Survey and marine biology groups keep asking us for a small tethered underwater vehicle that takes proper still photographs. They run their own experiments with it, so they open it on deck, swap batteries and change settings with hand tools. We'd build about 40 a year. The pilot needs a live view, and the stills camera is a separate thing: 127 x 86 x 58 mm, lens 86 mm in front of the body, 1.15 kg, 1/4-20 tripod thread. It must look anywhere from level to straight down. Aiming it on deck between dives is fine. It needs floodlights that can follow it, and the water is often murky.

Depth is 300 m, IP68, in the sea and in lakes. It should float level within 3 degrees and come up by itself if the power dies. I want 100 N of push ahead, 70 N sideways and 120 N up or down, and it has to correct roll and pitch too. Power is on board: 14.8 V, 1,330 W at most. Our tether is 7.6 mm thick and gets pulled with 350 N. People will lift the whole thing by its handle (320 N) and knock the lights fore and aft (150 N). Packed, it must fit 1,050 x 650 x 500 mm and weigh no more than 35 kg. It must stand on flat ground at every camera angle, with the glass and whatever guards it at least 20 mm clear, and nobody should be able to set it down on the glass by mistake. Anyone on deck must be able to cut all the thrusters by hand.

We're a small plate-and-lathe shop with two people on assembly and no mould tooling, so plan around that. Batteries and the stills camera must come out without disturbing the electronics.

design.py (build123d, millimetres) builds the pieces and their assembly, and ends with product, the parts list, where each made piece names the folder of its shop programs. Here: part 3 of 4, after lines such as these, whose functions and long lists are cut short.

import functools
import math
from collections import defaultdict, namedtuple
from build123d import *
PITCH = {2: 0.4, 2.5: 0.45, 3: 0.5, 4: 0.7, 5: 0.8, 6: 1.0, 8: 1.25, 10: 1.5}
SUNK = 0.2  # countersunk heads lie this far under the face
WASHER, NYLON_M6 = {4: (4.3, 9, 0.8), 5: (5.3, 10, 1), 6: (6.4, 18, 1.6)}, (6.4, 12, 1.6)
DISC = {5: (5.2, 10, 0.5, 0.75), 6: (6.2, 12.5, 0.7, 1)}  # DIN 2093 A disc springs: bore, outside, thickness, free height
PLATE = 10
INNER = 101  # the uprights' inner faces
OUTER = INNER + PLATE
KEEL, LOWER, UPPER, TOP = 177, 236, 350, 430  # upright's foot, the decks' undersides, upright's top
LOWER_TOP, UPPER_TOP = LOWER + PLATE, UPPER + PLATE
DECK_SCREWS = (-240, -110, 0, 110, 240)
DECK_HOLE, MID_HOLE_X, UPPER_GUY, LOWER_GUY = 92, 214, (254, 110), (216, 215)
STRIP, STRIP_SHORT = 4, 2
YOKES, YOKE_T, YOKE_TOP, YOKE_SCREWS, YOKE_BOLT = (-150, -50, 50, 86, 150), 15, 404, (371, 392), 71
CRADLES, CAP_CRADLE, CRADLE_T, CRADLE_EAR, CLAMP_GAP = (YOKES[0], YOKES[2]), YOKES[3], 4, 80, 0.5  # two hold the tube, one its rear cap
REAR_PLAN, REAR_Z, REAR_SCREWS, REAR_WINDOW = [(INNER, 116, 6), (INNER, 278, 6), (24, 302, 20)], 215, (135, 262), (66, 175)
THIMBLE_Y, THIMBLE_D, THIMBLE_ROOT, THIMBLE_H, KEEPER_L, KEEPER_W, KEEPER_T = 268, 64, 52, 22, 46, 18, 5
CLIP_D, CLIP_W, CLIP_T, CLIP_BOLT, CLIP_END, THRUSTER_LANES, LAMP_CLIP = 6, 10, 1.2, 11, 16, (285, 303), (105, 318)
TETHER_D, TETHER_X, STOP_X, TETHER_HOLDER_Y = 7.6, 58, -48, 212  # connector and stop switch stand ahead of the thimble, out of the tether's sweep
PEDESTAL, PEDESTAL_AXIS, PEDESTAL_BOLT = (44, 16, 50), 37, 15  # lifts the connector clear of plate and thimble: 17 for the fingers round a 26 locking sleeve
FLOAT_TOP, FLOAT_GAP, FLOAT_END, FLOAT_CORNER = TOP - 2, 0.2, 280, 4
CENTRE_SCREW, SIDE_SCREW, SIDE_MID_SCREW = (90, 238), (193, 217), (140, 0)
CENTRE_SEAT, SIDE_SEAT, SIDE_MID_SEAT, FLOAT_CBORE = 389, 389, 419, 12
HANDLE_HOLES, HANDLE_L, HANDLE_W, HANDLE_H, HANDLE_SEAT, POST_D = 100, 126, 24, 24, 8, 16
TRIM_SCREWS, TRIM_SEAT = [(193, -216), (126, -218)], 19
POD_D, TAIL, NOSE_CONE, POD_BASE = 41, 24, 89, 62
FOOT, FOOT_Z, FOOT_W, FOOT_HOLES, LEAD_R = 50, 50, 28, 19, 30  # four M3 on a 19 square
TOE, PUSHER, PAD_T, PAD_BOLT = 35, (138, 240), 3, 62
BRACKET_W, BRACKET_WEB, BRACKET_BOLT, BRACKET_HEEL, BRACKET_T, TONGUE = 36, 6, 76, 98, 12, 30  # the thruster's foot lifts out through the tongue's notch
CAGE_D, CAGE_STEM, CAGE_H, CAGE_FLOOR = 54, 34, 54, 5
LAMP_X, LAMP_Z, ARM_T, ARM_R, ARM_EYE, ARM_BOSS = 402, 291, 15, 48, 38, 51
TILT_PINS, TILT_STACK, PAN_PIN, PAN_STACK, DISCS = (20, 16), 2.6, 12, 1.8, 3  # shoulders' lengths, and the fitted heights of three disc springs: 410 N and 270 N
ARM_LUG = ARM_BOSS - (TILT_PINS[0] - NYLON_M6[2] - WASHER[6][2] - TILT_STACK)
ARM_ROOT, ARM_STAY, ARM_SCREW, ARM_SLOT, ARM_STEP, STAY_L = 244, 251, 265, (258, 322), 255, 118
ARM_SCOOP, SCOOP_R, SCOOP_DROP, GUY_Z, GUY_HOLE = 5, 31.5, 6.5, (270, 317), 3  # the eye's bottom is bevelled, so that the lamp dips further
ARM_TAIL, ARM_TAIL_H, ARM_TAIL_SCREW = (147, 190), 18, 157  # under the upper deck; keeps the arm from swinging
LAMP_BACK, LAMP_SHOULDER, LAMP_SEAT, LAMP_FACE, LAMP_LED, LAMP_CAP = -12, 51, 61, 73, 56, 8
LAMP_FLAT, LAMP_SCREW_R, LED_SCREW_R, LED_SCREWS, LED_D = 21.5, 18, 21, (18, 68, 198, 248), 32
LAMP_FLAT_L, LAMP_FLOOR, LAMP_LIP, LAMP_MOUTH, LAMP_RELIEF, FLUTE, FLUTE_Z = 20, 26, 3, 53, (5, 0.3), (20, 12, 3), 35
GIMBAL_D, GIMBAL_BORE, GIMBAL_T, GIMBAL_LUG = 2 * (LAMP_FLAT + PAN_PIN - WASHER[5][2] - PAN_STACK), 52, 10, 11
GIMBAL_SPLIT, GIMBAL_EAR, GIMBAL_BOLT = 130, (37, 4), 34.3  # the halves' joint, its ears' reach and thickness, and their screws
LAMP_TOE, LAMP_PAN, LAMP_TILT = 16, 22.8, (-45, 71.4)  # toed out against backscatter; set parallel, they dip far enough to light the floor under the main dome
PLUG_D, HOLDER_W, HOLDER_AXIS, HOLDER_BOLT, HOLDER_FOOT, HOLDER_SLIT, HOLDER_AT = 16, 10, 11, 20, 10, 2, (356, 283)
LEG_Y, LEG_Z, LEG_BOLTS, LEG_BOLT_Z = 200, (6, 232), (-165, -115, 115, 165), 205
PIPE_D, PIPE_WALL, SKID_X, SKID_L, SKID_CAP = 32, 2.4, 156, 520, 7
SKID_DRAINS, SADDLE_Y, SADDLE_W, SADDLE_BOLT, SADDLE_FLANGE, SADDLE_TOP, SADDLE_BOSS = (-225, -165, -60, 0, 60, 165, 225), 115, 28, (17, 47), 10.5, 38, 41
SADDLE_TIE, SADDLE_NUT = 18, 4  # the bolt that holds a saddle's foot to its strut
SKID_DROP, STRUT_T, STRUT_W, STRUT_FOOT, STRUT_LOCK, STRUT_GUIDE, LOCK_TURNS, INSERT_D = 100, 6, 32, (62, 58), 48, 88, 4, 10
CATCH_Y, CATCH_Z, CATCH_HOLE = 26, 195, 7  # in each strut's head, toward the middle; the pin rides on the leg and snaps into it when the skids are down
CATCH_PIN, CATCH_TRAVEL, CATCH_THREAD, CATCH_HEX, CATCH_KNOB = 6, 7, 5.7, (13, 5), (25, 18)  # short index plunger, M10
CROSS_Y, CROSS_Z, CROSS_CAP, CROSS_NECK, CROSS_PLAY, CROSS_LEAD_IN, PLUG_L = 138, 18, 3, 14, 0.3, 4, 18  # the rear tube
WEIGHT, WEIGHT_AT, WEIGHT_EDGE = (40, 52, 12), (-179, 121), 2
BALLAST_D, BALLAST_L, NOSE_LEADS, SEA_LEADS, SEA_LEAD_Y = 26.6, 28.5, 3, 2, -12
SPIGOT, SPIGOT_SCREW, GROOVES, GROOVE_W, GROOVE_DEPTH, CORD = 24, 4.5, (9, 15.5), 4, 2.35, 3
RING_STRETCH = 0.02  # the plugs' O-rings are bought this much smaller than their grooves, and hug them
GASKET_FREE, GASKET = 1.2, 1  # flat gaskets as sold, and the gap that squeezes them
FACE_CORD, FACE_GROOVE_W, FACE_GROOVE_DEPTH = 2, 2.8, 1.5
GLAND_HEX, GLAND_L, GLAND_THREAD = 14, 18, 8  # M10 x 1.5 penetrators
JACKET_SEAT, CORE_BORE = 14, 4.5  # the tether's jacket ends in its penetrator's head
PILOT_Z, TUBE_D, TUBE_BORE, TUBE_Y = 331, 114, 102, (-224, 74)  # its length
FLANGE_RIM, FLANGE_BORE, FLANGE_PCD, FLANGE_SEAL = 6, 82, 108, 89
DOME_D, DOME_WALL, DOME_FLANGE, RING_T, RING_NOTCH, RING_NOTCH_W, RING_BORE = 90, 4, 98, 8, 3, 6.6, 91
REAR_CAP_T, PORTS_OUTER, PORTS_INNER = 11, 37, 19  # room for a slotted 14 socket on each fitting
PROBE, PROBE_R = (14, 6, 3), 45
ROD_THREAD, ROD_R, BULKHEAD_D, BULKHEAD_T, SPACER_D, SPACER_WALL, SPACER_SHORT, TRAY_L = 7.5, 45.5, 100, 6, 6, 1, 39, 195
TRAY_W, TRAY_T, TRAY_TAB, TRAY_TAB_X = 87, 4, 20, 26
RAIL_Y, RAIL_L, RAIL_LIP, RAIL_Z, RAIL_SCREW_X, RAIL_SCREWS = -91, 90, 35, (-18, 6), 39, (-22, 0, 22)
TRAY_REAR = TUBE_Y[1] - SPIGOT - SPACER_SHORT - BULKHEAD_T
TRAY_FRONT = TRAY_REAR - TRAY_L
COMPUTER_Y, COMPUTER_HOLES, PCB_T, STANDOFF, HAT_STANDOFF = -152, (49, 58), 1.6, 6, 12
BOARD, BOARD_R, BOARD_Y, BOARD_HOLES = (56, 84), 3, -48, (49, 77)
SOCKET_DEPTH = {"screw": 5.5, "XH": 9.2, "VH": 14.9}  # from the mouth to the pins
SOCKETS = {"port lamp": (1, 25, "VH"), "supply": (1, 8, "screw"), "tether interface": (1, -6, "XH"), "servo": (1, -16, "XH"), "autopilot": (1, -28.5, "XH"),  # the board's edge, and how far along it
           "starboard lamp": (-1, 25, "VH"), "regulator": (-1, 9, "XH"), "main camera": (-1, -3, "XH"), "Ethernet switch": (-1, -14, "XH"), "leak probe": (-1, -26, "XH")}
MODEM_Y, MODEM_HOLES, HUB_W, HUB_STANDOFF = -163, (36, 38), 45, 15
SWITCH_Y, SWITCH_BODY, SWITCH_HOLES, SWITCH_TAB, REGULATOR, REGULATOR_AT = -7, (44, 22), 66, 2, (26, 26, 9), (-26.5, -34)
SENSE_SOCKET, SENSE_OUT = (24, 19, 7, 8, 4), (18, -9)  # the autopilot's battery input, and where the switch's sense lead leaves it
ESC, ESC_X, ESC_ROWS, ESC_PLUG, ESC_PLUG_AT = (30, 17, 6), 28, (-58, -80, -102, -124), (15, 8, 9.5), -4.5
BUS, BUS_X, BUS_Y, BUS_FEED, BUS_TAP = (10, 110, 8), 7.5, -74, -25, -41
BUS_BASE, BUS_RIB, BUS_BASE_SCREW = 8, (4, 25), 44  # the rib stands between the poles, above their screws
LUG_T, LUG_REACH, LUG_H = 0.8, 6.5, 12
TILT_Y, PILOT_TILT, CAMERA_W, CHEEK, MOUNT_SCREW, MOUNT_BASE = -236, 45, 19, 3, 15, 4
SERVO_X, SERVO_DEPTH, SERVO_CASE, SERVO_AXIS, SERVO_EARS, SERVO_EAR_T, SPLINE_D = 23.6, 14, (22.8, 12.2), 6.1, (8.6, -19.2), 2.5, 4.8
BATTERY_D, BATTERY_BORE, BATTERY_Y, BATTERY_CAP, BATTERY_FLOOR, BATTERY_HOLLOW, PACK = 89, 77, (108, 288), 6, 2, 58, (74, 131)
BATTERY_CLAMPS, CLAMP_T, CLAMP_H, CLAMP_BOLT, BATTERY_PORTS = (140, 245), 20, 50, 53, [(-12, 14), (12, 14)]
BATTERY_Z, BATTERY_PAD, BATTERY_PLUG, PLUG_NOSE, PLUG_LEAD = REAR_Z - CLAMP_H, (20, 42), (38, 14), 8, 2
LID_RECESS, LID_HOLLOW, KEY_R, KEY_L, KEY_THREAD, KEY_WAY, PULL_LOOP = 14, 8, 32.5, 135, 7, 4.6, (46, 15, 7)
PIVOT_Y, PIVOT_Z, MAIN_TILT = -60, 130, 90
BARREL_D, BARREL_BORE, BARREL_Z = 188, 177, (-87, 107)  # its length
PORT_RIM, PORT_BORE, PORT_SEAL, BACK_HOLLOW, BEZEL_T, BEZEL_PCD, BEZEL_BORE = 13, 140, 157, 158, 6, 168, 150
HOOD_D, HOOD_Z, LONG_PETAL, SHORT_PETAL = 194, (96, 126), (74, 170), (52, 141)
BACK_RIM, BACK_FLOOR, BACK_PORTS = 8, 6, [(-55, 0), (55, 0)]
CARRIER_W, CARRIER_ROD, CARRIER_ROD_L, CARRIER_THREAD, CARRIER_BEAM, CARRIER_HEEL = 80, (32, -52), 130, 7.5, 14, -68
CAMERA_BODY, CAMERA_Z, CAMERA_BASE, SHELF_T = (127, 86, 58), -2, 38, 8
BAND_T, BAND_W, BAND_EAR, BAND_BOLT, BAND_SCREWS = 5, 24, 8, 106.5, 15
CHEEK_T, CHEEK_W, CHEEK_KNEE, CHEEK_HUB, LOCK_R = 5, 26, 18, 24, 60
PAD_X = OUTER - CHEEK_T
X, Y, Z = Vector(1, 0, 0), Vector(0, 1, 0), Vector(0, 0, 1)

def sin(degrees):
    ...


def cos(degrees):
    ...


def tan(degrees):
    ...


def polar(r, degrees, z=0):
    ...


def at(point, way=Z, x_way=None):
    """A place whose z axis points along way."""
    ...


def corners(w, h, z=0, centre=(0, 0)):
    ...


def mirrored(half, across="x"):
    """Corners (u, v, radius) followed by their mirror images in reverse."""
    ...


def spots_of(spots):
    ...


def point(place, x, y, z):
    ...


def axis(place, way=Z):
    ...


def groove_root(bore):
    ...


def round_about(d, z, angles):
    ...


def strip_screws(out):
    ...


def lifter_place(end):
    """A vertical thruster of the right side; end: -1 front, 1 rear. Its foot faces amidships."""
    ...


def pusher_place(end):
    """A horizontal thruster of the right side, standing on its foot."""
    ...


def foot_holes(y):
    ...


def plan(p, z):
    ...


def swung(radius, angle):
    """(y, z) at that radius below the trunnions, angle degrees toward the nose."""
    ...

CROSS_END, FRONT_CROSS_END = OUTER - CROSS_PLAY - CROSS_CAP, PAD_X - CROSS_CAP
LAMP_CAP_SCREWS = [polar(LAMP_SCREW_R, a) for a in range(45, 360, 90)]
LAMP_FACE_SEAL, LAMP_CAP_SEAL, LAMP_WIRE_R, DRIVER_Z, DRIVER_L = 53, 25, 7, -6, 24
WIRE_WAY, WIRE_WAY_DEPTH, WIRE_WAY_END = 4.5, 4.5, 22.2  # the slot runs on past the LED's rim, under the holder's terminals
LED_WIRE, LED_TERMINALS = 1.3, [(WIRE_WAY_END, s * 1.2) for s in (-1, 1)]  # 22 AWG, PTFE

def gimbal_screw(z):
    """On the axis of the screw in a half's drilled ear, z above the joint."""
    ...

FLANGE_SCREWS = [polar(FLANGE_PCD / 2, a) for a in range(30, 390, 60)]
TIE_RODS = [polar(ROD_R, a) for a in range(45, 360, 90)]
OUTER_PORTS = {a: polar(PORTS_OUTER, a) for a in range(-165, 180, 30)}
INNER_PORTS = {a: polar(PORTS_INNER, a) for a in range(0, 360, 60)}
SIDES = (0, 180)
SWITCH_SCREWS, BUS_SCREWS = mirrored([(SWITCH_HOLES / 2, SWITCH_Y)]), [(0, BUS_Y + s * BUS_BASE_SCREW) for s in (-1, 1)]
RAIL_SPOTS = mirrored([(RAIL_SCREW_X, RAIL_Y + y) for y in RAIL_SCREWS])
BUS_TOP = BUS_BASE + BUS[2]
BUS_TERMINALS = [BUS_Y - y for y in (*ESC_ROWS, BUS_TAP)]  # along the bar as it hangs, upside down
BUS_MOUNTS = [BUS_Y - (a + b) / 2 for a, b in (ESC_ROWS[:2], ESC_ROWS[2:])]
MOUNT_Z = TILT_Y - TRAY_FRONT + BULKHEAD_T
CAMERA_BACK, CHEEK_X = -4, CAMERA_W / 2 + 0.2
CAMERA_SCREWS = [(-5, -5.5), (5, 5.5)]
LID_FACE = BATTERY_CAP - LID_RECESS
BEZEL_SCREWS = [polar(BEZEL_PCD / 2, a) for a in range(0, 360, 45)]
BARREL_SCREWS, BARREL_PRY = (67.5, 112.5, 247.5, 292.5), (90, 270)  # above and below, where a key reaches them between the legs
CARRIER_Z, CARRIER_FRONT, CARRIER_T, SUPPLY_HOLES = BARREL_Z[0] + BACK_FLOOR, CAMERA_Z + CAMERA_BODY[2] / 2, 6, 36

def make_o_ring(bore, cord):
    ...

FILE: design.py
def make_plug_ring(bore):
    """As stretched on to its groove."""
    return make_o_ring(groove_root(bore), CORD)


# ---------------------------------------------------------------- where everything goes, in the order of assembly
places, bodies, joins, order = defaultdict(list), defaultdict(list, skids=[]), [], []
joints, drives, stops = [], [], []
HALF_TURN = Rot(0, 0, 180)


def rounded(v):
    return [round(c, 3) + 0.0 for c in Vector(v)]


def fit(name, place, body="frame"):
    places[name].append(place)
    bodies[body].append(copy := f"{name}-{len(places[name])}")
    return copy


def put(copies, way=None, travel=60):
    step = {"put": [copies] if isinstance(copies, str) else list(copies)}
    return step if way is None else {**step, "from": rounded(way), "travel": travel}


def group(name, *steps):
    order.append({"group": name, "steps": list(steps)})
    return "@" + name


def along_z(name, spots, travel, body="frame"):
    """Steps that bring each copy in along its own axis."""
    ways = defaultdict(list)
    for spot in spots:
        ways[tuple(rounded(axis(spot)))].append(fit(name, spot, body))
    return [put(copies, way, travel) for way, copies in ways.items()]


def screws(kind, d, length, spots, body="frame", within=Location()):
    spots = [within * s * Pos(0, 0, -SUNK * (kind == "Sunk")) for s in spots_of(spots)]
    return along_z(f"{kind} screw {'' if kind == 'Tapping' else 'M'}{d}x{length}", spots, length + 3, body)


def washered(d, length, spots, body="frame", kind="Cap"):
    return [*along_z(f"Washer M{d}", spots, 45, body), *screws(kind, d, length, [s * Pos(0, 0, WASHER[d][2]) for s in spots], body)]


def sprung(d, spot, fitted, body):
    """A washer on spot, and disc springs in series on it, each turned against the last."""
    discs = [spot * Pos(0, 0, WASHER[d][2] + (k + 0.5) * fitted / DISCS) * Rot(180 * k, 0, 0) * Pos(0, 0, -DISC[d][3] / 2) for k in range(DISCS)]
    return [put(fit(name, place, body), axis(spot), 10) for name, place in ((f"Washer M{d}", spot), *((f"Disc spring {d}", p) for p in discs))]


def face_ring(bore, place, z, body="frame"):
    return put(fit(f"O-ring {bore}x{FACE_CORD}", place * Pos(0, 0, z - FACE_GROOVE_DEPTH / 2), body), axis(place), 10)


def plug_rings(bore, place, body="frame"):
    size = round(groove_root(bore) / (1 + RING_STRETCH))
    return [{"put": [fit(f"O-ring {size}x{CORD}", place * Pos(0, 0, -g - GROOVE_W / 2), body)], "in_place": "opened"} for g in GROOVES]


def fittings(names_and_spots, body="frame"):
    rings = [fit("O-ring 10x1.5", s * Pos(0, 0, 0.575), body) for _, s in names_and_spots]
    way = axis(names_and_spots[0][1])
    return [put(rings, way, 10), put([fit(n, s, body) for n, s in names_and_spots], way, 30)]


def thruster(name, place, hand):
    """The four pieces of one unit, with its joint and drive."""
    unit = [fit("Thruster housing", place), fit("Thruster stator", place), fit("Thruster rotor", place, name), fit(f"Propeller {'right' if hand > 0 else 'left'}", place, name)]
    joints.append({"name": name, "type": "hinge", "on": "frame", "moves": name, "at": rounded(point(place, 0, 0, -35)), "axis": rounded(axis(place))})
    drives.append({"joint": name, "by": unit[1:3], "rated": 0.35, "peak": 0.5, "speed": 18000, "brake": False})
    return unit


SIDE = {1: Location(), -1: HALF_TURN}
SIDE_NAME, END_NAME = {1: "port", -1: "starboard"}, {-1: "front", 1: "rear"}


def on_upright(x):
    return at((x, 0, 0), X, Y)

# Uprights, yokes and rear plate
order += [put(fit("Upright", on_upright(INNER))), put([*(fit("Yoke", at((0, y, PILOT_Z), -Y, X)) for y in YOKES), fit("Rear plate", Pos(0, 0, REAR_Z))], -X, 30)]
for s in SIDE:
    if s < 0:
        order.append(put(fit("Upright", HALF_TURN * on_upright(INNER)), -X, 30))
    order += screws("Sunk", 5, 25, [at((s * OUTER, y, z), s * X) for y, z in (*((y, z) for y in YOKES for z in YOKE_SCREWS), *((y, REAR_Z + PLATE / 2) for y in REAR_SCREWS))])
order += [put([fit("Battery saddle", at((0, y, BATTERY_Z), -Y, X)) for y in BATTERY_CLAMPS], -Z, 60), *screws("Button", 5, 25, [(s * CLAMP_BOLT, y, REAR_Z + PLATE) for s in SIDE for y in BATTERY_CLAMPS])]
for s in SIDE:
    clips = [*(at((s * INNER, 0, z), -s * X, k * Z) for z, k in zip(THRUSTER_LANES, (-1, 1))), at((s * OUTER, *LAMP_CLIP), s * X, Z)]
    order += [*along_z("Cable clip", clips, 15), *washered(4, 12, [c * Pos(CLIP_BOLT, 0, 2 * CLIP_T) for c in clips], kind="Button")]


def rub_strip(deck_place):
    return [put(fit("Rub strip", deck_place), axis(deck_place, X), 170), *screws("Sunk", 4, 16, strip_screws(STRIP), within=deck_place)]


def lower_deck(s):
    place = SIDE[s] * Pos(0, 0, LOWER)
    steps = [put(fit("Lower deck", place)), *rub_strip(place)]
    for end in END_NAME:
        unit = SIDE[s] * pusher_place(end)
        pad, nut = at(plan(point(unit, 0, 0, -FOOT_Z), LOWER_TOP), Z, -axis(unit, X)), point(unit, 0, 0, PAD_BOLT - FOOT_Z)
        steps += [put(fit("Thruster pad", pad), Z, 20), *screws("Sunk", 5, 20, [at(plan(nut, LOWER), -Z)]), *along_z("Lock nut M5", [Pos(plan(nut, LOWER_TOP + PAD_T))], 12),
                  put(thruster(f"{END_NAME[s * end]} {SIDE_NAME[s]} horizontal", unit, end * s), Z, 30), *screws("Sunk", 3, 20, foot_holes(-FOOT - PAD_T - PLATE), within=unit)]
    floats = [fit(f"{kind} float {'right' if s > 0 else 'left'}", SIDE[k] * Pos(0, 0, LOWER)) for kind, k in (("Trim", 1), ("Stern", -1))]
    steps += [put(floats, -Z, 20), *washered(5, 30, [at((s * x, y, LOWER - TRIM_SEAT), -Z) for x, y in mirrored(TRIM_SCREWS, "y")], kind="Button")]
    return group(f"{SIDE_NAME[s]} lower deck", *steps)


def upper_deck(s):
    place = SIDE[s] * Pos(0, 0, UPPER)
    steps = [put(fit("Upper deck", place)), *rub_strip(place)]
    for end in END_NAME:
        unit, name = SIDE[s] * lifter_place(end), f"{END_NAME[s * end]} {SIDE_NAME[s]} vertical"
        mounted = group(name + " thruster", put(thruster(name, unit, end)), put(fit("Thruster bracket", unit), axis(unit, -Y), 20),
                        *along_z("Cap screw M3x12", [unit * h for h in foot_holes(-FOOT - BRACKET_WEB)], 60))
        bolt = point(unit, 0, -BRACKET_BOLT, 0)
        steps.append(put(mounted, -Z, 80))
        if s > 0 and end > 0:
            steps += [put(fit("Beacon cage", Pos(plan(bolt, UPPER_TOP))), Z, 40), *screws("Cap", 5, 35, [plan(bolt, UPPER_TOP + CAGE_FLOOR)])]
        else:
            steps += screws("Sunk", 5, 30, [plan(bolt, UPPER_TOP)])
        steps += along_z("Lock nut M5", [at(plan(bolt, UPPER - BRACKET_T), -Z, axis(unit, Y))], 40)
    return group(f"{SIDE_NAME[s]} upper deck", *steps)


def held_connector(name, holder, connector, kind="Connector holder"):
    pair = [fit(kind, holder), fit(name, connector)]
    joins.append([*pair, "clamp"])
    return group(pair[1] + " in its holder", put(pair[0]), put(pair[1], axis(connector), 50))


def gimbal_place(s):
    return at((s * LAMP_X, 0, LAMP_Z), -Y, X)


def lamp_place(s):
    return gimbal_place(s) * Rot(0, s * LAMP_TOE, 0)


def lamp_connector_place(s):
    return at((s * HOLDER_AT[0], ARM_T / 2 + HOLDER_AXIS, HOLDER_AT[1] + HOLDER_BOLT), s * X, s * -Z)


def lamp_arm(s):
    """Every pivot is a shoulder screw, seated and threadlocked; disc springs give the friction, so aiming turns no thread."""
    name, gimbal, place = f"{SIDE_NAME[s]} lamp", f"{SIDE_NAME[s]} gimbal", lamp_place(s)
    back, pivot = place * at((0, 0, LAMP_BACK), -Z, X), gimbal_place(s).position
    body, driver = fit("Lamp body", place, name), fit("LED driver", place * Pos(0, 0, DRIVER_Z), name)
    window, gasket = fit("Lamp window", place * Pos(0, 0, LAMP_SEAT), name), fit("Window gasket", place * Pos(0, 0, LAMP_FACE - LAMP_LIP - GASKET), name)
    joins.extend([[driver, body, "glue"], [gasket, window, "glue"]])  # the driver is potted in; the LED lies on heat-conducting paste
    pan_friction = [fit("Nylon washer M5", at(pivot + k * LAMP_FLAT * Z, k * Z), name) for k in (-1, 1)]
    lamp = group(name, put(body), put(fit("LED", place * Pos(0, 0, LAMP_LED), name), axis(place), 20), put(fit("LED holder", place * Pos(0, 0, LAMP_LED), name), axis(place), 20),
                 *screws("Button", 2.5, 6, [polar(LED_SCREW_R, a, LAMP_LED + 3) for a in LED_SCREWS], name, place), face_ring(LAMP_FACE_SEAL, place, LAMP_SEAT, name),
                 put(window, axis(place), 20), put(gasket, axis(place), 20), put(fit("Lamp bezel", place, name), axis(place), 30), put(driver, axis(back), 50),
                 face_ring(LAMP_CAP_SEAL, back, FACE_GROOVE_DEPTH, name), put(fit("Lamp cap", back, name), axis(back), 20),
                 *screws("Cap", 3, 16, [p + Z * LAMP_CAP for p in LAMP_CAP_SCREWS], name, back), *fittings([("Penetrator", back * Pos(0, 0, LAMP_CAP))], name),
                 put(pan_friction[0], -Z, 20), put(pan_friction[1], Z, 20))
    arm, halves = fit("Lamp arm", SIDE[s] * at((0, 0, 0), -Y, X)), [gimbal_place(s) * turned for turned in SIDE.values()]
    upper, ring = (fit("Gimbal ring", half, gimbal) for half in halves)
    tilt_friction = [fit("Nylon washer M6", at(pivot + k * ARM_LUG * X, -k * X), gimbal) for k in (-s, s)]
    ringed = group(gimbal, put(ring), put(upper, axis(halves[0] * gimbal_screw(0)), 20), *screws("Cap", 2.5, 8, [half * gimbal_screw(GIMBAL_EAR[1]) for half in halves], gimbal),
                   put(lamp, axis(place), 70), *(step for k in (-1, 1) for step in sprung(5, at(pivot + k * GIMBAL_D / 2 * Z, k * Z), PAN_STACK, name)),
                   *along_z(f"Shoulder screw 5x{PAN_PIN}", [at(pivot + k * LAMP_FLAT * Z, k * Z) for k in (-1, 1)], 25, name))
    inboard, outboard = (at(pivot + k * (ARM_LUG - NYLON_M6[2]) * X, k * X) for k in (-s, s))
    tilt_pin, knob = fit(f"Shoulder screw 6x{TILT_PINS[0]}", inboard, gimbal), fit("Lamp knob", inboard * Pos(0, 0, TILT_PINS[0]), gimbal)
    joins.append([knob, tilt_pin, "press"])
    holder = held_connector("Lamp connector", at((s * HOLDER_AT[0], ARM_T / 2, HOLDER_AT[1] + HOLDER_BOLT), Y, -X), lamp_connector_place(s))
    stay_nuts = [at((s * ARM_STAY, 0, z), way, Y) for z, way in ((ARM_STEP, Z), (ARM_SLOT[1], -Z), (UPPER, Z))]
    pan = [k * LAMP_PAN - s * LAMP_TOE for k in (-1, 1)]
    joints.extend([{"name": name + " tilt", "type": "hinge", "on": "frame", "moves": gimbal, "at": rounded(pivot), "axis": [1, 0, 0], "range": list(LAMP_TILT), "after": {name + " pan": -s * LAMP_TOE}, "holds_by": [tilt_friction[0], arm]},
                   {"name": name + " pan", "type": "hinge", "on": gimbal, "moves": name, "at": rounded(pivot), "axis": [0, 0, 1], "range": [round(a, 1) for a in pan], "holds_by": [pan_friction[0], ring]}])
    stops.extend([*({"joint": name + " tilt", "at": a, "between": [body, arm]} for a in LAMP_TILT), *({"joint": name + " pan", "at": round(a, 1), "between": [body, half]} for a, half in zip(pan, (ring, upper)))])
    return group(name + " arm", put(arm), put(ringed, -Y, 70), put(tilt_friction, Y, 60), *sprung(6, at(pivot - s * ARM_BOSS * X, -s * X), TILT_STACK, gimbal), put(tilt_pin, -s * X, 35),
                 put(knob, -s * X, 10), *along_z(f"Shoulder screw 6x{TILT_PINS[1]}", [outboard], 30, gimbal),
                 put(holder, Y, 50), *screws("Button", 4, 30, [at((s * HOLDER_AT[0], -ARM_T / 2, HOLDER_AT[1]), -Y)]),
                 *along_z("Lock nut M4", [at((s * HOLDER_AT[0], ARM_T / 2 + HOLDER_FOOT, HOLDER_AT[1]), Y)], 20), put([fit("Lock nut M5", p) for p in stay_nuts[:2]], -Y, 20),
                 *along_z("Stay rod", [Pos(s * ARM_STAY, 0, UPPER + 7)], STAY_L + 3), *along_z("Lock nut M5", stay_nuts[2:], 12))


for s in SIDE:
    lower = lower_deck(s)
    order += [put(lower, s * X, 40), *screws("Button", 5, 25, [at((s * INNER, y, LOWER + PLATE / 2), -s * X) for y in DECK_SCREWS])]
    arm = lamp_arm(s)
    order += [put(arm, Z, 40), *screws("Button", 4, 25, [at((s * ARM_SCREW, 0, LOWER), -Z)]), *along_z("Lock nut M4", [Pos(s * ARM_SCREW, 0, ARM_STEP)], 12)]
    upper = upper_deck(s)
    order += [put(upper, Z, 150), *screws("Sunk", 5, 25, [at((s * INNER, y, UPPER + PLATE / 2), -s * X) for y in DECK_SCREWS]), *screws("Button", 4, 20, [(s * ARM_SCREW, 0, UPPER_TOP)]),
              *screws("Sunk", 5, 25, [(s * ARM_TAIL_SCREW, 0, UPPER_TOP)])]
order += [put([fit("Centre deck", SIDE[s] * Pos(0, 0, UPPER)) for s in SIDE], -Y, 570),
          *screws("Cap", 5, 25, [at((s * YOKE_BOLT, y, UPPER), -Z) for s in SIDE for y in YOKES if y not in (*CRADLES, CAP_CRADLE)])]

# Electronics housing: the chassis hangs in the frame by its rear cap and is wired there; the tube slides on and off over it from the front
FRONT_FLANGE, REAR_FLANGE = at((0, TUBE_Y[0], PILOT_Z), -Y, X), at((0, TUBE_Y[1], PILOT_Z), Y, -X)
REAR_CAP = REAR_FLANGE * Pos(0, 0, FLANGE_RIM)
ABOVE, BELOW = Pos(0, 0, PILOT_Z + TRAY_T / 2), at((0, 0, PILOT_Z - TRAY_T / 2), -Z, X)
TILT = at((0, TILT_Y, PILOT_Z), -Y, X)
SERVO = TILT * at((SERVO_X, 0, 0), -X, Z)


def below(x, y, z=0):
    return BELOW * Pos(x, -y, z)


def card(name, place, holes, standoff=STANDOFF):
    """A circuit card on four standoffs that rise from place."""
    return [*along_z(f"Standoff M2.5x{standoff}", [place * Pos(c) for c in corners(*holes)], 12), put(fit(name, place * Pos(0, 0, standoff)), axis(place), 30)]


def card_screws(place, holes, z=STANDOFF):
    return screws("Button", 2.5, 6, corners(*holes, z + PCB_T), within=place)


COMPUTER, HAT, CARD = ABOVE * Pos(0, COMPUTER_Y, 0), ABOVE * Pos(0, COMPUTER_Y, STANDOFF + PCB_T), ABOVE * Pos(0, BOARD_Y, 0)
tray = fit("Tray", Pos(0, 0, PILOT_Z - TRAY_T / 2))
MODEM, HUB = below(0, MODEM_Y), below(0, MODEM_Y, STANDOFF + PCB_T)
taped = [*(fit("Speed controller", below(s * ESC_X, y)) for s in SIDE for y in ESC_ROWS), fit("Regulator", below(*REGULATOR_AT))]
rails, pads = ([fit(name, Pos(0, RAIL_Y, PILOT_Z) * SIDE[s]) for s in SIDE] for name in ("Heat rail", "Heat pad"))
joins += [*([c, tray, "glue"] for c in taped), *([*pair, "glue"] for pair in zip(pads, rails))]  # heat-conducting tape, which peels off; the rails lie on paste
BARS = [below(s * BUS_X, BUS_Y, BUS_BASE) for s in SIDE]
terminals = [(bar * Pos(0, y, BUS[2]), 1 if y == BUS_TERMINALS[-1] else 2) for bar in BARS for y in BUS_TERMINALS]  # with the number of lugs on each
tray = group("tray", put(tray), put(fit("Bus base", below(0, BUS_Y)), -Z, 30), *screws("Button", 3, 8, [ABOVE * Pos(p) for p in BUS_SCREWS]),
             put(rails, Z, 30), *screws("Button", 3, 8, [(*p, PILOT_Z + RAIL_Z[1]) for p in RAIL_SPOTS]), *(put(pad, s * X, 10) for pad, s in zip(pads, SIDE)),
             *card("Computer", COMPUTER, COMPUTER_HOLES), *card("Autopilot", HAT, COMPUTER_HOLES, HAT_STANDOFF), *card_screws(HAT, COMPUTER_HOLES, HAT_STANDOFF),
             *card("Interconnect board", CARD, BOARD_HOLES), *card_screws(CARD, BOARD_HOLES),
             *card("Tether interface", MODEM, MODEM_HOLES), *card("Ethernet switch", HUB, MODEM_HOLES, HUB_STANDOFF), *card_screws(HUB, MODEM_HOLES, HUB_STANDOFF),
             put([*taped, *(fit("Bus bar", bar) for bar in BARS)], -Z, 30), *screws("Sunk", 3, 12, [bar * Pos(0, y, BUS[2]) for bar in BARS for y in BUS_MOUNTS]),
             put(fit("Power switch", below(0, SWITCH_Y)), -Z, 30), *screws("Cap", 3, 8, [below(*p, 4) for p in SWITCH_SCREWS]),
             *washered(5, 10, [below(s * BUS_X, BUS_FEED, BUS_TOP + SWITCH_TAB) for s in SIDE], kind="Button"),
             *(put([fit("Ring lug", spot * Pos(0, 0, k * LUG_T) * Rot(0, 0, 180 * (k + 1))) for spot, lugs in terminals if k < lugs], -Z, 20) for k in range(2)),
             *screws("Button", 3, 8, [spot * Pos(0, 0, lugs * LUG_T) for spot, lugs in terminals]))
cradle, mount, output = fit("Camera cradle", TILT, "pilot camera"), fit("Camera mount", TILT), fit("Servo output", SERVO, "pilot camera")
pilot = group("pilot camera", put(cradle), put(fit("Pilot camera", TILT, "pilot camera"), -Y, 30), *screws("Cap", 2, 6, [at((*p, CAMERA_BACK - CHEEK), -Z) for p in CAMERA_SCREWS], "pilot camera", TILT))
pin, servo = fit("Pivot pin", TILT * at((-CHEEK_X - 0.3, 0, 0), -X)), fit("Servo case", SERVO)
joins += [[pin, mount, "glue"], [output, cradle, "glue"]]
bulkhead = group("front bulkhead", put(fit("Bulkhead", at((0, TRAY_FRONT, PILOT_Z), -Y, X))), put(mount, -Y, 20), *screws("Cap", 3, 10, [(0, k * MOUNT_SCREW, MOUNT_Z + MOUNT_BASE) for k in (-1, 1)], within=TILT),
                 put(pilot, -Y, 40), put(pin, -X, 15), put([servo, output], X, 40), *screws("Tapping", 2.2, 9.5, [at((x, 0, 0), -Z) for x in SERVO_EARS], within=SERVO))
joints.append({"name": "pilot tilt", "type": "hinge", "on": "frame", "moves": "pilot camera", "at": [0, TILT_Y, PILOT_Z], "axis": [1, 0, 0], "range": [-PILOT_TILT, PILOT_TILT]})
drives.append({"joint": "pilot tilt", "by": [servo, output], "rated": 0.1, "peak": 0.3, "speed": 300, "brake": False})
ROD_L = 255


def on_rods(y):
    return [at((p.X, y, PILOT_Z + p.Y), -Y) for p in TIE_RODS]


rear_bulkhead, probe = fit("Bulkhead", at((0, TRAY_REAR + BULKHEAD_T, PILOT_Z), -Y, X)), fit("Leak probe", at((0, TRAY_REAR + BULKHEAD_T, PILOT_Z - PROBE_R), Y, X))
joins.append([probe, rear_bulkhead, "glue"])
chassis = group("electronics chassis", put(fit("Seal flange", REAR_FLANGE)), *plug_rings(TUBE_BORE, REAR_FLANGE), *along_z("Tie rod M3", on_rods(TUBE_Y[1] - SPIGOT + 6 - ROD_L), 20),
                *along_z("Short spacer", on_rods(TUBE_Y[1] - SPIGOT), ROD_L), put(rear_bulkhead, -Y, ROD_L), put(probe, -Z, 20), put(tray, -Y, ROD_L),
                *along_z("Long spacer", on_rods(TRAY_REAR), ROD_L), put(bulkhead, -Y, 30), *along_z("Nut M3", on_rods(TRAY_FRONT - BULKHEAD_T), 70))


def dome(name, place, thick, body="frame"):
    """A dome with the gasket that cushions its flange."""
    pair = [fit(f"{name} dome", place, body), fit(f"{name} gasket", place * Pos(0, 0, thick), body)]
    joins.append([*pair, "glue"])
    return [put(pair[0], -Y, 20), put(pair[1], -Y, 60)]


nose = group("pilot dome", put(fit("Seal flange", FRONT_FLANGE)), *plug_rings(TUBE_BORE, FRONT_FLANGE), face_ring(FLANGE_SEAL, FRONT_FLANGE, FLANGE_RIM),
             *dome("Pilot", FRONT_FLANGE * Pos(0, 0, FLANGE_RIM), DOME_WALL), put(fit("Dome ring", FRONT_FLANGE * Pos(0, 0, FLANGE_RIM)), -Y, 60),
             *screws("Cap", 3, 10, [p + Z * (FLANGE_RIM + RING_T - RING_NOTCH) for p in FLANGE_SCREWS], within=FRONT_FLANGE))
INNER_FITTINGS = {0: "Penetrator", 60: "Depth sensor", 120: "Vent plug", 180: "Tether penetrator", 240: "Blank plug", 300: "Penetrator"}
cap = group("rear cap", put(fit("Rear cap", REAR_CAP)),
            *fittings([(n, REAR_CAP * Pos(p + Z * REAR_CAP_T)) for n, p in (*(("Penetrator", p) for p in OUTER_PORTS.values()), *((n, INNER_PORTS[a]) for a, n in INNER_FITTINGS.items()))]))
tube = fit("Electronics tube", at((0, TUBE_Y[1], PILOT_Z), -Y, X))


def cradled(held, ys):
    cradles = [fit("Cradle", at((0, y, PILOT_Z), -Y, X)) for y in ys]
    joins.extend([c, held, "clamp"] for c in cradles)
    return [put(cradles, -Z, 190), *screws("Cap", 5, 30, [at((s * YOKE_BOLT, y, UPPER - CLAMP_GAP - CRADLE_T), -Z) for s in SIDE for y in ys])]


def tube_screws(d, angles, plug, body="frame"):
    return screws("Sunk", 3, 10, round_about(d, -SPIGOT_SCREW, angles), body, plug)


chassis = group("chassis with its cap", put(chassis), face_ring(FLANGE_SEAL, REAR_FLANGE, FLANGE_RIM), put(cap, Y, 20), *screws("Cap", 3, 16, [p + Z * REAR_CAP_T for p in FLANGE_SCREWS], within=REAR_CAP))
cover = group("tube with its dome", put(tube), put(nose, -Y, 60), *tube_screws(TUBE_D, SIDES, FRONT_FLANGE))
order += [put(chassis, -Z, 230), *cradled("Rear cap-1", [CAP_CRADLE]), put(cover, -Y, 370), *tube_screws(TUBE_D, SIDES, REAR_FLANGE), *cradled(tube, CRADLES)]

# Thimble, tether connector, stop switch and battery
REAR_TOP = REAR_Z + PLATE
TETHER_PLUG, STOP_SWITCH = (at((x, TETHER_HOLDER_Y + y, REAR_TOP + z), Y, -X) for x, y, z in ((TETHER_X, 3, PEDESTAL_AXIS), (STOP_X, 0, HOLDER_AXIS)))
KEEPER_TOP = REAR_TOP + THIMBLE_H + KEEPER_T
order += [put(fit("Thimble", Pos(0, THIMBLE_Y, REAR_TOP)), Z, 210), *screws("Sunk", 6, 45, [at((0, THIMBLE_Y, REAR_Z), -Z)]), put(fit("Thimble keeper", Pos(0, THIMBLE_Y, REAR_TOP)), Z, 30),
          *along_z("Lock nut M6", [Pos(0, THIMBLE_Y, KEEPER_TOP)], 20), *washered(5, 35, [Pos(0, THIMBLE_Y - KEEPER_L, KEEPER_TOP)])]
holder, bolt = held_connector("Stop switch", at((STOP_X, TETHER_HOLDER_Y, REAR_TOP), Z, -Y), STOP_SWITCH), (STOP_X - HOLDER_BOLT, TETHER_HOLDER_Y)
order += [put(holder, (Y + Z / 2).normalized(), 130), *screws("Button", 4, 25, [at((*bolt, REAR_Z), -Z)]), *along_z("Lock nut M4", [Pos(*bolt, REAR_TOP + HOLDER_FOOT)], 20)]
holder, bolts = held_connector("Tether connector", Pos(TETHER_X, TETHER_HOLDER_Y, REAR_TOP), TETHER_PLUG, "Tether pedestal"), [(TETHER_X + s * PEDESTAL_BOLT, TETHER_HOLDER_Y) for s in SIDE]
order += [put(holder, (Y + Z / 4).normalized(), 130), *screws("Cap", 5, 70, [at((*b, REAR_Z), -Z) for b in bolts]), *along_z("Washer M5", [Pos(*b, REAR_TOP + PEDESTAL[2]) for b in bolts], 15),
          *along_z("Lock nut M5", [Pos(*b, REAR_TOP + PEDESTAL[2] + WASHER[5][2]) for b in bolts], 15)]
BATTERY_FRONT, BATTERY_REAR = at((0, BATTERY_Y[0], BATTERY_Z), -Y, X), at((0, BATTERY_Y[1], BATTERY_Z), Y, -X)
cap, plug = fit("Battery front cap", BATTERY_FRONT), fit("Battery plug", BATTERY_FRONT)
joins.append([plug, cap, "glue"])  # potted over the leads' ends
front = group("battery front cap", put(cap), *plug_rings(BATTERY_BORE, BATTERY_FRONT), *fittings([("Penetrator", BATTERY_FRONT * Pos(*p, BATTERY_CAP)) for p in BATTERY_PORTS]), put(plug, Y, 30),
              put(fit("Key rod", BATTERY_FRONT * at((0, -KEY_R, KEY_THREAD - SPIGOT - KEY_L), -Z)), Y, 20))
rear = group("battery rear cap", put(fit("Battery rear cap", BATTERY_REAR)), *plug_rings(BATTERY_BORE, BATTERY_REAR), *fittings([("Vent plug", BATTERY_REAR * Pos(0, 0, LID_FACE))]))
tube = fit("Battery tube", at((0, BATTERY_Y[1], BATTERY_Z), -Y, X))
clamps = [fit("Battery clamp", at((0, y, BATTERY_Z), -Y, -X)) for y in BATTERY_CLAMPS]
PACK_PLACE = at((0, sum(BATTERY_Y) / 2, BATTERY_Z), -Y, X)
pack, pads = fit("Battery", PACK_PLACE), [fit("Battery pad", PACK_PLACE * Pos(0, 0, k * BATTERY_PAD[1])) for k in (1, -1)]
loop = fit("Pull loop", PACK_PLACE * at((0, 0, -PACK[1] / 2), -Z, X))
joins += [*([c, tube, "clamp"] for c in clamps), *([stuck, pack, "glue"] for stuck in (*pads, loop))]
pack = group("battery pack", put(pack), put(pads[0], -Y, 40), put(pads[1], Y, 40), put(loop, Y, 10))
battery = group("battery housing", put(tube), put(front, -Y, 170), *tube_screws(BATTERY_D, SIDES, BATTERY_FRONT))
order += [put(battery, -Z, 100), put(clamps, -Z, 60), *screws("Cap", 5, 65, [at((s * CLAMP_BOLT, y, BATTERY_Z - CLAMP_H), -Z) for s in SIDE for y in BATTERY_CLAMPS]),
          put(pack, Y, 170), put(rear, Y, 40), *tube_screws(BATTERY_D, SIDES, BATTERY_REAR)]

# Legs, each with two struts. With the lock screws slack, the body is lifted until the four catches snap in; it then stands on them while the screws are seated.
# To stow the skids, the housing is levelled and the body lifted again, and each catch is turned into its rest position.
SKIDS, STRUT_FACE, CATCH_IN = "skids", OUTER + PLATE + STRUT_T, round(CATCH_THREAD + CATCH_TRAVEL - STRUT_T, 1)
legs, locks, catches = {}, [], []


def strut(s, end):
    """Steps that hang a strut with its saddle and catch on a leg."""
    name, y, face = f"{END_NAME[end]} {SIDE_NAME[s]}", end * SADDLE_Y, s * (OUTER + PLATE)
    plate, seated = fit("Skid strut", at((face, y, 0), s * X, s * Y), SKIDS), at((s * (STRUT_FACE - SUNK), y, STRUT_LOCK), s * X)
    stud, plunger = at((face, -CROSS_Y, CROSS_Z), -s * X), at((s * STRUT_FACE, end * (SADDLE_Y - CATCH_Y), CATCH_Z), s * X, Y)
    stop = [*along_z("Stop stud", [stud], 15, SKIDS), *screws("Sunk", 5, 25, [(0, 0, PLATE - CROSS_PLAY)], SKIDS, stud),
            *along_z("Lock nut M5", [at((s * STRUT_FACE, -CROSS_Y, CROSS_Z), s * X, Z)], 12, SKIDS)] if end < 0 else []
    unit = group(name + " strut", put(plate), *stop, put(fit("Skid saddle", Pos(s * STRUT_FACE, y, 0) * SIDE[s], SKIDS), s * X, 20),
                 *screws("Cap", 4, 16, [at((s * (STRUT_FACE + SADDLE_FLANGE), y + k * SADDLE_BOLT[0], SADDLE_BOLT[1]), s * X) for k in (-1, 1)], SKIDS),
                 put(fit("Lock nut M5", at((s * (STRUT_FACE + SADDLE_NUT), y, SADDLE_TIE), s * X, Z), SKIDS), -Z, 25), *screws("Sunk", 5, 16, [at((face, y, SADDLE_TIE), -s * X)], SKIDS))
    insert, lock, guide = fit("Lock insert", at((s * OUTER, y, STRUT_LOCK), -s * X)), fit("Sunk screw M6x16", seated, name + " skid lock"), at((s * STRUT_FACE, y, STRUT_GUIDE), s * X, Y)
    joins.append([insert, legs[s], "press"])
    locks.append({"name": name + " skid lock", "type": "screw", "pitch": PITCH[6], "on": "frame", "moves": name + " skid lock", "at": rounded(seated.position), "axis": [s, 0, 0], "range": [0, 360 * (PLATE + 1) / PITCH[6]], "comes_out": True})
    stops.append({"joint": name + " skid lock", "at": 0, "between": [lock, plate]})
    catch = [fit("Catch body", plunger, SKIDS), fit("Catch pin", plunger * Pos(0, 0, CATCH_IN), name + " catch")]
    catches.append({"name": name + " catch", "type": "slide", "on": SKIDS, "moves": name + " catch", "at": rounded(plunger.position), "axis": [-s, 0, 0], "range": [0, CATCH_IN],
                    "after": {"skid drop": SKID_DROP}, "holds_by": catch})  # its own spring runs it out, and its rest position keeps it back
    return [put(insert, -s * X, 15), put(unit, s * X, 20), *screws("Button", 6, 25, [at((s * OUTER, y, STRUT_GUIDE), -s * X)]), *along_z("Washer M6", [guide], 15),
            *along_z("Lock nut M6", [guide * Pos(0, 0, WASHER[6][2])], 15), put(lock, s * X, 20), put(catch, s * X, 15)]


for s in SIDE:
    face = s * (OUTER + PLATE)
    legs[s], bush = fit("Leg", on_upright(min(face, s * OUTER))), fit("Trunnion bush", at((face, PIVOT_Y, PIVOT_Z), s * X))
    joins.append([bush, legs[s], "press"])
    leg = group(f"{SIDE_NAME[s]} leg", put(legs[s]), put([bush, fit("Trim weight", at((face, *WEIGHT_AT), s * X, Y))], s * X, 20),
                *screws("Sunk", 5, 30, [at((face + s * WEIGHT[2], *WEIGHT_AT), s * X)]), *along_z("Lock nut M5", [at((s * OUTER, *WEIGHT_AT), -s * X, Y)], 12), *strut(s, -1), *strut(s, 1))
    order += [put(leg, s * X, 12), *screws("Button", 5, 30, [at((face, y, LEG_BOLT_Z), s * X) for y in LEG_BOLTS]), *along_z("Lock nut M5", [at((s * INNER, y, LEG_BOLT_Z), -s * X, Y) for y in LEG_BOLTS], 14)]
UNLOCKED, LOCKED = ({lock["name"]: 360 * turns for lock in locks} for turns in (LOCK_TURNS, 0))
joints += [*locks, {"name": "skid drop", "type": "slide", "on": SKIDS, "moves": "frame", "at": [OUTER + PLATE, -SADDLE_Y, STRUT_GUIDE], "axis": [0, 0, 1], "range": [0, SKID_DROP],
                    "after": UNLOCKED, "holds_by": [legs[1], "Skid strut-1"]}, *catches]  # the lock screws clamp the struts to the legs
stops += [{"joint": "skid drop", "at": 0, "between": [legs[1], "Cross plug-1"]}, {"joint": "skid drop", "at": SKID_DROP, "between": ["Button screw M6x25-1", "Skid strut-1"]}]


def cross_tube(name, plug, half, y, body):
    tube, plugs = fit(name, at((0, y, CROSS_Z), X, Y), body), [fit(plug, at((s * half, y, CROSS_Z), s * X), body) for s in SIDE]
    joins.extend([p, tube, "glue"] for p in plugs)
    return group(name.lower(), put(tube), *(put(p, s * X, 30) for p, s in zip(plugs, SIDE)))


# Main housing: it stays between the legs, and is opened from the front
MAIN, TILTS = at((0, PIVOT_Y, PIVOT_Z), -Y, X), "main housing"
PORT, BACK = MAIN * Pos(0, 0, BARREL_Z[1]), MAIN * at((0, 0, BARREL_Z[0]), -Z, -X)
PORT_FACE, CARRIER_RODS = PORT * Pos(0, 0, PORT_RIM), mirrored([CARRIER_ROD])
back = group("back cap", put(fit("Back cap", BACK, TILTS)), *plug_rings(BARREL_BORE, BACK, TILTS), *fittings([(n, BACK * Pos(*p, BACK_RIM)) for n, p in zip(("Vent plug", "Penetrator"), BACK_PORTS)], TILTS),
             *along_z("Carrier rod", [MAIN * Pos(*p, CARRIER_Z - CARRIER_THREAD + CARRIER_ROD_L) for p in CARRIER_RODS], 20, TILTS))
barrel, rings = fit("Barrel", MAIN * Pos(0, 0, BARREL_Z[0]), TILTS), [fit("Half ring", MAIN * SIDE[s], TILTS) for s in SIDE]
joins += [[r, barrel, "clamp"] for r in rings]
steps = [put(barrel), put(back, Y, 150), *tube_screws(BARREL_D, BARREL_SCREWS, BACK, TILTS), put(rings[0], X, 110), put(rings[1], -X, 110),
         *screws("Cap", 5, 16, [SIDE[s] * at((CLAMP_GAP + BAND_EAR, BAND_BOLT, 0), X) for s in SIDE], TILTS, MAIN)]
for s in SIDE:
    pair = [fit(f"Side bracket {'right' if s > 0 else 'left'}", at((s * PAD_X, PIVOT_Y, PIVOT_Z), s * X, s * Y), TILTS), fit("Clinch nut M6", at((s * PAD_X, *swung(LOCK_R, 0)), -s * X), TILTS)]
    joins.append([*pair, "press"])
    steps += [put(group(f"{SIDE_NAME[s]} side bracket", put(pair[0]), put(pair[1], -s * X, 10)), s * X, 30), *screws("Sunk", 5, 16, [at((s * OUTER, PIVOT_Y, PIVOT_Z + k * BAND_SCREWS), s * X) for k in (-1, 1)], TILTS)]
steps += [put(cross_tube("Front cross tube", "Front plug", FRONT_CROSS_END, -CROSS_Y, TILTS), -Z, 40), *screws("Sunk", 5, 25, [at((s * OUTER, -CROSS_Y, CROSS_Z), s * X) for s in SIDE], TILTS)]
guards = along_z("Tilt guard", [at((s * (OUTER + PLATE), PIVOT_Y, PIVOT_Z), s * X, s * Y) for s in SIDE], 10, TILTS)
order += [put(group(TILTS, *steps), -Z, 250), *along_z("Trunnion", [at((s * PAD_X, PIVOT_Y, PIVOT_Z), s * X) for s in SIDE], 40, TILTS), *guards,
          *washered(6, 30, [at((s * STRUT_FACE, *swung(LOCK_R, 0)), s * X) for s in SIDE], TILTS)]
camera = fit("Main camera", MAIN, TILTS)
chassis = group("camera chassis", put(fit("Camera carrier", MAIN, TILTS)), put(fit("Camera supply", MAIN * Pos(0, 0, CARRIER_Z + CARRIER_T), TILTS), -Y, 120),
                *screws("Tapping", 2.9, 9.5, [(k * SUPPLY_HOLES / 2, 0, CARRIER_Z + CARRIER_T + 4) for k in (-1, 1)], TILTS, MAIN),
                put(camera, -Y, 80), *along_z("Tripod screw", [MAIN * at((0, -CAMERA_BASE - SHELF_T, CAMERA_Z), -Y)], 20, TILTS))

port = group("dome port", put(fit("Dome port", PORT, TILTS)), *plug_rings(BARREL_BORE, PORT, TILTS), put(fit(f"O-ring {PORT_SEAL}x{FACE_CORD}", PORT_FACE * Pos(0, 0, -FACE_GROOVE_W / 2), TILTS), -Y, 10),
             *dome("Main", PORT_FACE, 0, TILTS), put(fit("Bezel", PORT_FACE, TILTS), -Y, 60), *screws("Cap", 4, 16, [p + Z * BEZEL_T for p in BEZEL_SCREWS], TILTS, PORT_FACE))
order += [put(chassis, -Y, 200), *along_z("Knurled nut M5", [MAIN * Pos(*p, CARRIER_FRONT) for p in CARRIER_RODS], 100, TILTS), put(port, -Y, 60), *tube_screws(BARREL_D, BARREL_SCREWS, PORT, TILTS),
          put(fit("Hood", MAIN, TILTS), -Y, 80), *screws("Sunk", 3, 8, round_about(HOOD_D, BARREL_Z[1] + PORT_RIM / 2, BARREL_SCREWS), TILTS, MAIN)]
joints.append({"name": "main tilt", "type": "hinge", "on": "frame", "moves": TILTS, "at": [0, PIVOT_Y, PIVOT_Z], "axis": [1, 0, 0], "range": [0, MAIN_TILT],
               "after": {"skid drop": SKID_DROP}, "holds_by": ["Tilt guard-1", legs[1]]})  # the clamp screws squeeze each leg between guard and bracket
stops += [{"joint": "main tilt", "at": a, "between": ["Cap screw M6x30-1", legs[1]]} for a in (0, MAIN_TILT)]

# Rear cross tube and skids
CROSS_ROD, SKID_ROD = 2 * (STRUT_FACE + 8), SKID_L + 2 * SKID_CAP + 10
order += [put(cross_tube("Rear cross tube", "Cross plug", CROSS_END, CROSS_Y, SKIDS), -Z, 40), *along_z("Cross rod", [at((CROSS_ROD / 2, CROSS_Y, CROSS_Z), X)], CROSS_ROD, SKIDS),
          *along_z("Lock nut M5", [at((s * STRUT_FACE, CROSS_Y, CROSS_Z), s * X, Z) for s in SIDE], 12, SKIDS)]
for s in SIDE:
    skid = SIDE[s] * at((SKID_X, 0, PIPE_D / 2), -Y, X)
    nose, tail = (at((s * SKID_X, k * SKID_L / 2, PIPE_D / 2), k * Y) for k in (-1, 1))
    *stack, nut = [nose * at((0, 0, -PLUG_L - k * BALLAST_L), -Z) for k in range(NOSE_LEADS + 1)]
    ahead, behind = (at((s * SKID_X, SEA_LEAD_Y + k * SEA_LEADS * BALLAST_L / 2, PIPE_D / 2), k * Y) for k in (-1, 1))
    rod = group(f"{SIDE_NAME[s]} tie rod", put(fit("Tie rod M5", skid * Pos(0, 0, SKID_ROD / 2), SKIDS)), *along_z("Lock nut M5", [nut], 480, SKIDS),
                put(fit("Lock nut M5", ahead, SKIDS), Y, 340), *(put(fit("Ballast lead", ahead * at((0, 0, -k * BALLAST_L), -Z), SKIDS), Y, 340) for k in range(SEA_LEADS)),
                *along_z("Lock nut M5", [behind], 280, SKIDS), *(put(fit("Ballast lead", p, SKIDS), -Y, 160) for p in reversed(stack)), *along_z("Skid plug", [nose], 30, SKIDS), *along_z("Dome nut M5", [nose * Pos(0, 0, SKID_CAP)], 12, SKIDS))
    runner = group(f"{SIDE_NAME[s]} skid", put(fit("Skid", skid, SKIDS)), put(rod, -Y, SKID_ROD), *along_z("Skid plug", [tail], 30, SKIDS), *along_z("Dome nut M5", [tail * Pos(0, 0, SKID_CAP)], 12, SKIDS))
    order += [put(runner, -Y, SKID_L), *screws("Tapping", 4.2, 16, [(s * SKID_X, k * SADDLE_Y, SADDLE_BOSS) for k in (-1, 1)], SKIDS)]

# Floats and handle
HANDLE_SPOTS = [Pos(0, k * HANDLE_HOLES / 2, YOKE_TOP) for k in (-1, 1)]
order += [put([fit("Centre float", Location()), *(fit("Side float", SIDE[s]) for s in SIDE)], Z, 90),
          *washered(5, 40, [*(Pos(*p, CENTRE_SEAT) for p in mirrored(mirrored([CENTRE_SCREW]), "y")), *(Pos(*p, SIDE_SEAT) for p in mirrored(mirrored([SIDE_SCREW]), "y"))]),
          *washered(5, 70, [Pos(*p, SIDE_MID_SEAT) for p in mirrored([SIDE_MID_SCREW])]), *along_z("Handle post", HANDLE_SPOTS, 40), put(fit("Handle", Pos(0, 0, FLOAT_TOP)), Z, 20),
          *screws("Cap", 6, 45, [p * Pos(0, 0, FLOAT_TOP - YOKE_TOP + HANDLE_SEAT) for p in HANDLE_SPOTS])]


# ---------------------------------------------------------------- cables
CABLE_D, BEND = 6.3, 3.5  # the jacketed cables; bend radius in diameters
FLEX_BEND = 4  # the lamps' leads, which flex as the lamps are aimed
LAMP_LOOP = [(343, 100, 303), (343, 136, 303), (393, 136, 285), (393, 106, 285)]  # each lead stands in a free loop, 240 long, behind its arm
RED, DARK, SIGNAL, CORD_BLACK = "red plastic", "black plastic", "white plastic", "black cord"


def way_through(d, corners, body="frame", bend=BEND):
    """Points with their directions along a chain of corners, each rounded to the cable's bend radius."""
    corners, radius = [Vector(c) for c in corners], bend * d
    ways = [(b - a).normalized() for a, b in zip(corners, corners[1:])]
    points = [(corners[0], ways[0])]
    for corner, a, b in zip(corners[1:], ways, ways[1:]):
        half = a.get_angle(b) / 2
        points += [(corner - a * radius * tan(half), a), *[(corner + (b - a).normalized() * radius * (1 / cos(half) - 1), (a + b).normalized())] * (half > 20), (corner + b * radius * tan(half), b)]
    points.append((corners[-1], ways[-1]))
    return [[body, rounded(p), rounded(w)] for k, (p, w) in enumerate(points) if k in (0, len(points) - 1) or (p - points[k - 1][0]).length > 0.3 * d]


def cable(d, finish, *corners, side=1, body="frame", then=(), bend=BEND):
    """side -1: the corners' mirror images; then: the points past a joint."""
    return {"d": d, "finish": finish, "through": [*way_through(d, [(side * x, y, z) for x, y, z in corners], body, bend), *then]}


def cores(d, finishes, across, *corners):
    """Single wires side by side."""
    return [cable(d, finish, *(Vector(c) + across * d * (k + 0.5 - len(finishes) / 2) for c in corners)) for k, finish in enumerate(finishes)]


def port(angle, y, r=PORTS_OUTER):
    """On the axis of a port of the rear cap; the angle rises from +x."""
    return (r * cos(angle), y, PILOT_Z + r * sin(angle))


def tubed(*corners):
    """Corners whose heights are measured from the electronics tube's axis."""
    return [(x, y, PILOT_Z + z) for x, y, z in corners]


def socket(name, out=None):
    """On the contacts of a socket on the interconnect board, or out in front of its mouth."""
    side, y, family = SOCKETS[name]
    return (side * (BOARD[0] / 2 + (out or 2 - SOCKET_DEPTH[family])), BOARD_Y + y, BOARD_TOP + 2.5)


def thruster_lead(place, out):
    return point(place, 0, -LEAD_R, -POD_BASE - out)


INSIDE = TUBE_Y[1] + FLANGE_RIM + REAR_CAP_T - GLAND_THREAD  # the penetrators' inner ends
BOARD_TOP, HAT_TOP = CARD.position.Z + STANDOFF + PCB_T, HAT.position.Z + HAT_STANDOFF + PCB_T
ESC_FACE, LUG_END, INLETS = (-TRAY_T / 2 - h for h in (ESC[2], BUS_TOP + LUG_H, 14))  # under the tube's axis, as are the next
MODEM_PLUGS, HUB_PLUGS, REGULATOR_PLUGS = (-TRAY_T / 2 - h for h in (STANDOFF + PCB_T + 5, STANDOFF + HUB_STANDOFF + 2 * PCB_T + 2, REGULATOR[2] / 2))
HEADER = (COMPUTER_Y + 26, HAT_TOP + 3 - PILOT_Z)  # the autopilot's servo header
SENSE_IN = (SENSE_SOCKET[0] + SENSE_SOCKET[2] / 2, COMPUTER_Y + SENSE_SOCKET[1], HAT_TOP + SENSE_SOCKET[4] / 2 - PILOT_Z)
CLIPPED, GAP_X, RAIL_END, RISER_X = CLIP_D / 2 + CLIP_T, 47, RAIL_Y - RAIL_L / 2, 22  # off the uprights; round the tray's edges; past the heat rails; from the bus bars to the tray
PHASE_LANES = [(25.5, -19.5), (30, -19.5), (30, -24), (25.5, -24)]


def from_lug(bar, y, x, to_y, deep):
    """Out of a lug's barrel, and over to x."""
    return [(bar * BUS_X, y, LUG_END + 6), (bar * BUS_X, y, LUG_END - deep), (x, to_y, LUG_END - deep)]


def side_cables(s):
    """Thrusters, their controllers, lamp and one battery pole of one side."""
    name, lamp = SIDE_NAME[s], lamp_place(s)
    rear, front, high, low = pusher_place(1), pusher_place(-1), lifter_place(1), lifter_place(-1)
    thrusters = {45: [thruster_lead(high, 0), thruster_lead(high, 28), (90, 152, 304), port(45, 152)],
                 15: [thruster_lead(low, 0), thruster_lead(low, 25), (INNER - CLIPPED, -137, THRUSTER_LANES[1]), (INNER - CLIPPED, 140, THRUSTER_LANES[1]), port(15, 140)],
                 -15: [thruster_lead(front, 0), thruster_lead(front, 36), (150, -150, 272), (INNER - CLIPPED, -148, THRUSTER_LANES[0]), (INNER - CLIPPED, 132, THRUSTER_LANES[0]), port(-15, 132)],
                 -45: [thruster_lead(rear, 0), thruster_lead(rear, 36), (150, 150, 272), (90, 150, 276), port(-45, 150)]}
    found = [cable(CABLE_D, "black rubber", *way, port(angle, INSIDE), side=s) for angle, way in thrusters.items()]
    for k, (angle, y, (x, z)) in enumerate(zip(thrusters, ESC_ROWS, PHASE_LANES)):
        plug, lane, ahead, pin = y + ESC_PLUG_AT + ESC_PLUG[1] / 2, ESC_FACE - 9 + 1.4 * k, RAIL_END - 8 + 1.4 * k, 7 + 3 * k
        found += [cable(4, "blue plastic", port(angle, INSIDE), port(angle, 66), *tubed((x, 20, z), (x, plug + 12 + (PHASE_LANES[0][1] - z), z), (x, plug, ESC_FACE - 4)), side=s),
                  cable(1.2, SIGNAL, *tubed((41, y, ESC_FACE), (41, y, lane), (41, ahead, lane), (GAP_X, ahead, -4), (GAP_X - 1, ahead, 14), (32, ahead, HEADER[1]), (pin, ahead, HEADER[1]), (pin, HEADER[0] - 4, HEADER[1])), side=s, bend=3)]
        for bar in SIDE:
            far = bar != s
            way = from_lug(bar, y + s * LUG_REACH, s * RISER_X, y + 2 + 4.5 * far, 8 + 3 * far)
            found.append(cable(2.4, RED if bar > 0 else DARK, *tubed(*way, (*way[-1][:2], ESC_FACE)), bend=3))
    (pole_x, pole_z), plug, supply = BATTERY_PORTS[1], lamp_connector_place(1), socket("supply")[1] - 2.5 * s
    riser, run = LAMP_WIRE_R - 0.8, LAMP_LED - WIRE_WAY_DEPTH + 0.7
    up, shelf = BATTERY_Y[0] - BATTERY_CAP - GLAND_L - BEND * CABLE_D, REAR_TOP + 22
    return [*found,
            cable(CABLE_D, "black rubber", *((pole_x, y, BATTERY_Z + pole_z) for y in (BATTERY_Y[0] + SPIGOT, up)), (pole_x, up, shelf), (pole_x, 140, shelf), port(-75, 140), port(-75, 68),
                  *tubed((12, 30, INLETS), (12, SWITCH_Y + SWITCH_BODY[1] / 2, INLETS)), side=s),
            cable(2.4, RED if s > 0 else DARK, *tubed(*from_lug(s, BUS_TAP + LUG_REACH, RISER_X, supply, 9.5 - 1.5 * s), (RISER_X, supply, -12), (GAP_X, supply, -12)),
                  *(Vector(socket("supply", out)) - Y * 2.5 * s for out in (GAP_X - BOARD[0] / 2, None)), bend=3),
            cable(CABLE_D, "black rubber", port(75, INSIDE), port(75, 172), (70, 172, LAMP_CLIP[1]), *((OUTER + CLIPPED, y, LAMP_CLIP[1]) for y in (152, 80)), (150, 20, 292), (255, 20, 284), point(plug, 0, 0, -48), point(plug, 0, 0, -28), side=s),
            cable(3, DARK, port(75, INSIDE), port(75, 60), *tubed((16, 20, 25), (16, TRAY_REAR - 2, 25), (40, TRAY_REAR - 12, 17)), socket("port lamp", 12), socket("port lamp"), side=s),
            cable(CABLE_D, "black rubber", point(plug, 0, 14, 11), point(plug, 0, 24, 11), *LAMP_LOOP, side=s, bend=FLEX_BEND,
                  then=way_through(CABLE_D, [point(lamp, 0, 0, z) for z in (LAMP_BACK - LAMP_CAP - GLAND_L, DRIVER_Z)], name + " lamp")),
            *(cable(LED_WIRE, colour, *(point(lamp, u, y, z) for u, z in ((riser, DRIVER_Z + DRIVER_L), (riser, run), (x, run), (x, LAMP_LED + 2.2))), body=name + " lamp", bend=3) for (x, y), colour in zip(LED_TERMINALS, (DARK, RED))),
            # Two guy cords stay each arm fore and aft; they are knotted behind their holes
            cable(1.5, CORD_BLACK, *((HOLDER_AT[0], y, GUY_Z[1]) for y in (ARM_T / 2, -ARM_T / 2 - 3)), *((UPPER_GUY[0], -UPPER_GUY[1], z) for z in (UPPER - 5, UPPER_TOP)), side=s),
            cable(1.5, CORD_BLACK, *((HOLDER_AT[0], y, GUY_Z[0]) for y in (-ARM_T / 2, ARM_T / 2 + 3)), *((*LOWER_GUY, z) for z in (LOWER_TOP + 5, LOWER)), side=s)]


def to_hub(y):
    """Round the tray's edge and into a socket of the Ethernet switch."""
    return [(-GAP_X, y, 6), (-GAP_X, y, -10), (-36, y, HUB_PLUGS + 1), (-HUB_W / 2, y, HUB_PLUGS)]


GLAND_AXIS = [point(BACK, *BACK_PORTS[1], z) for z in (BACK_RIM + GLAND_L, BACK_RIM - GLAND_THREAD)]
SUPPLY_FACE, CAMERA_REAR, JACKET_END = CARRIER_Z + CARRIER_T + 12, CAMERA_Z - CAMERA_BODY[2] / 2, INSIDE + GLAND_THREAD + GLAND_L - JACKET_SEAT
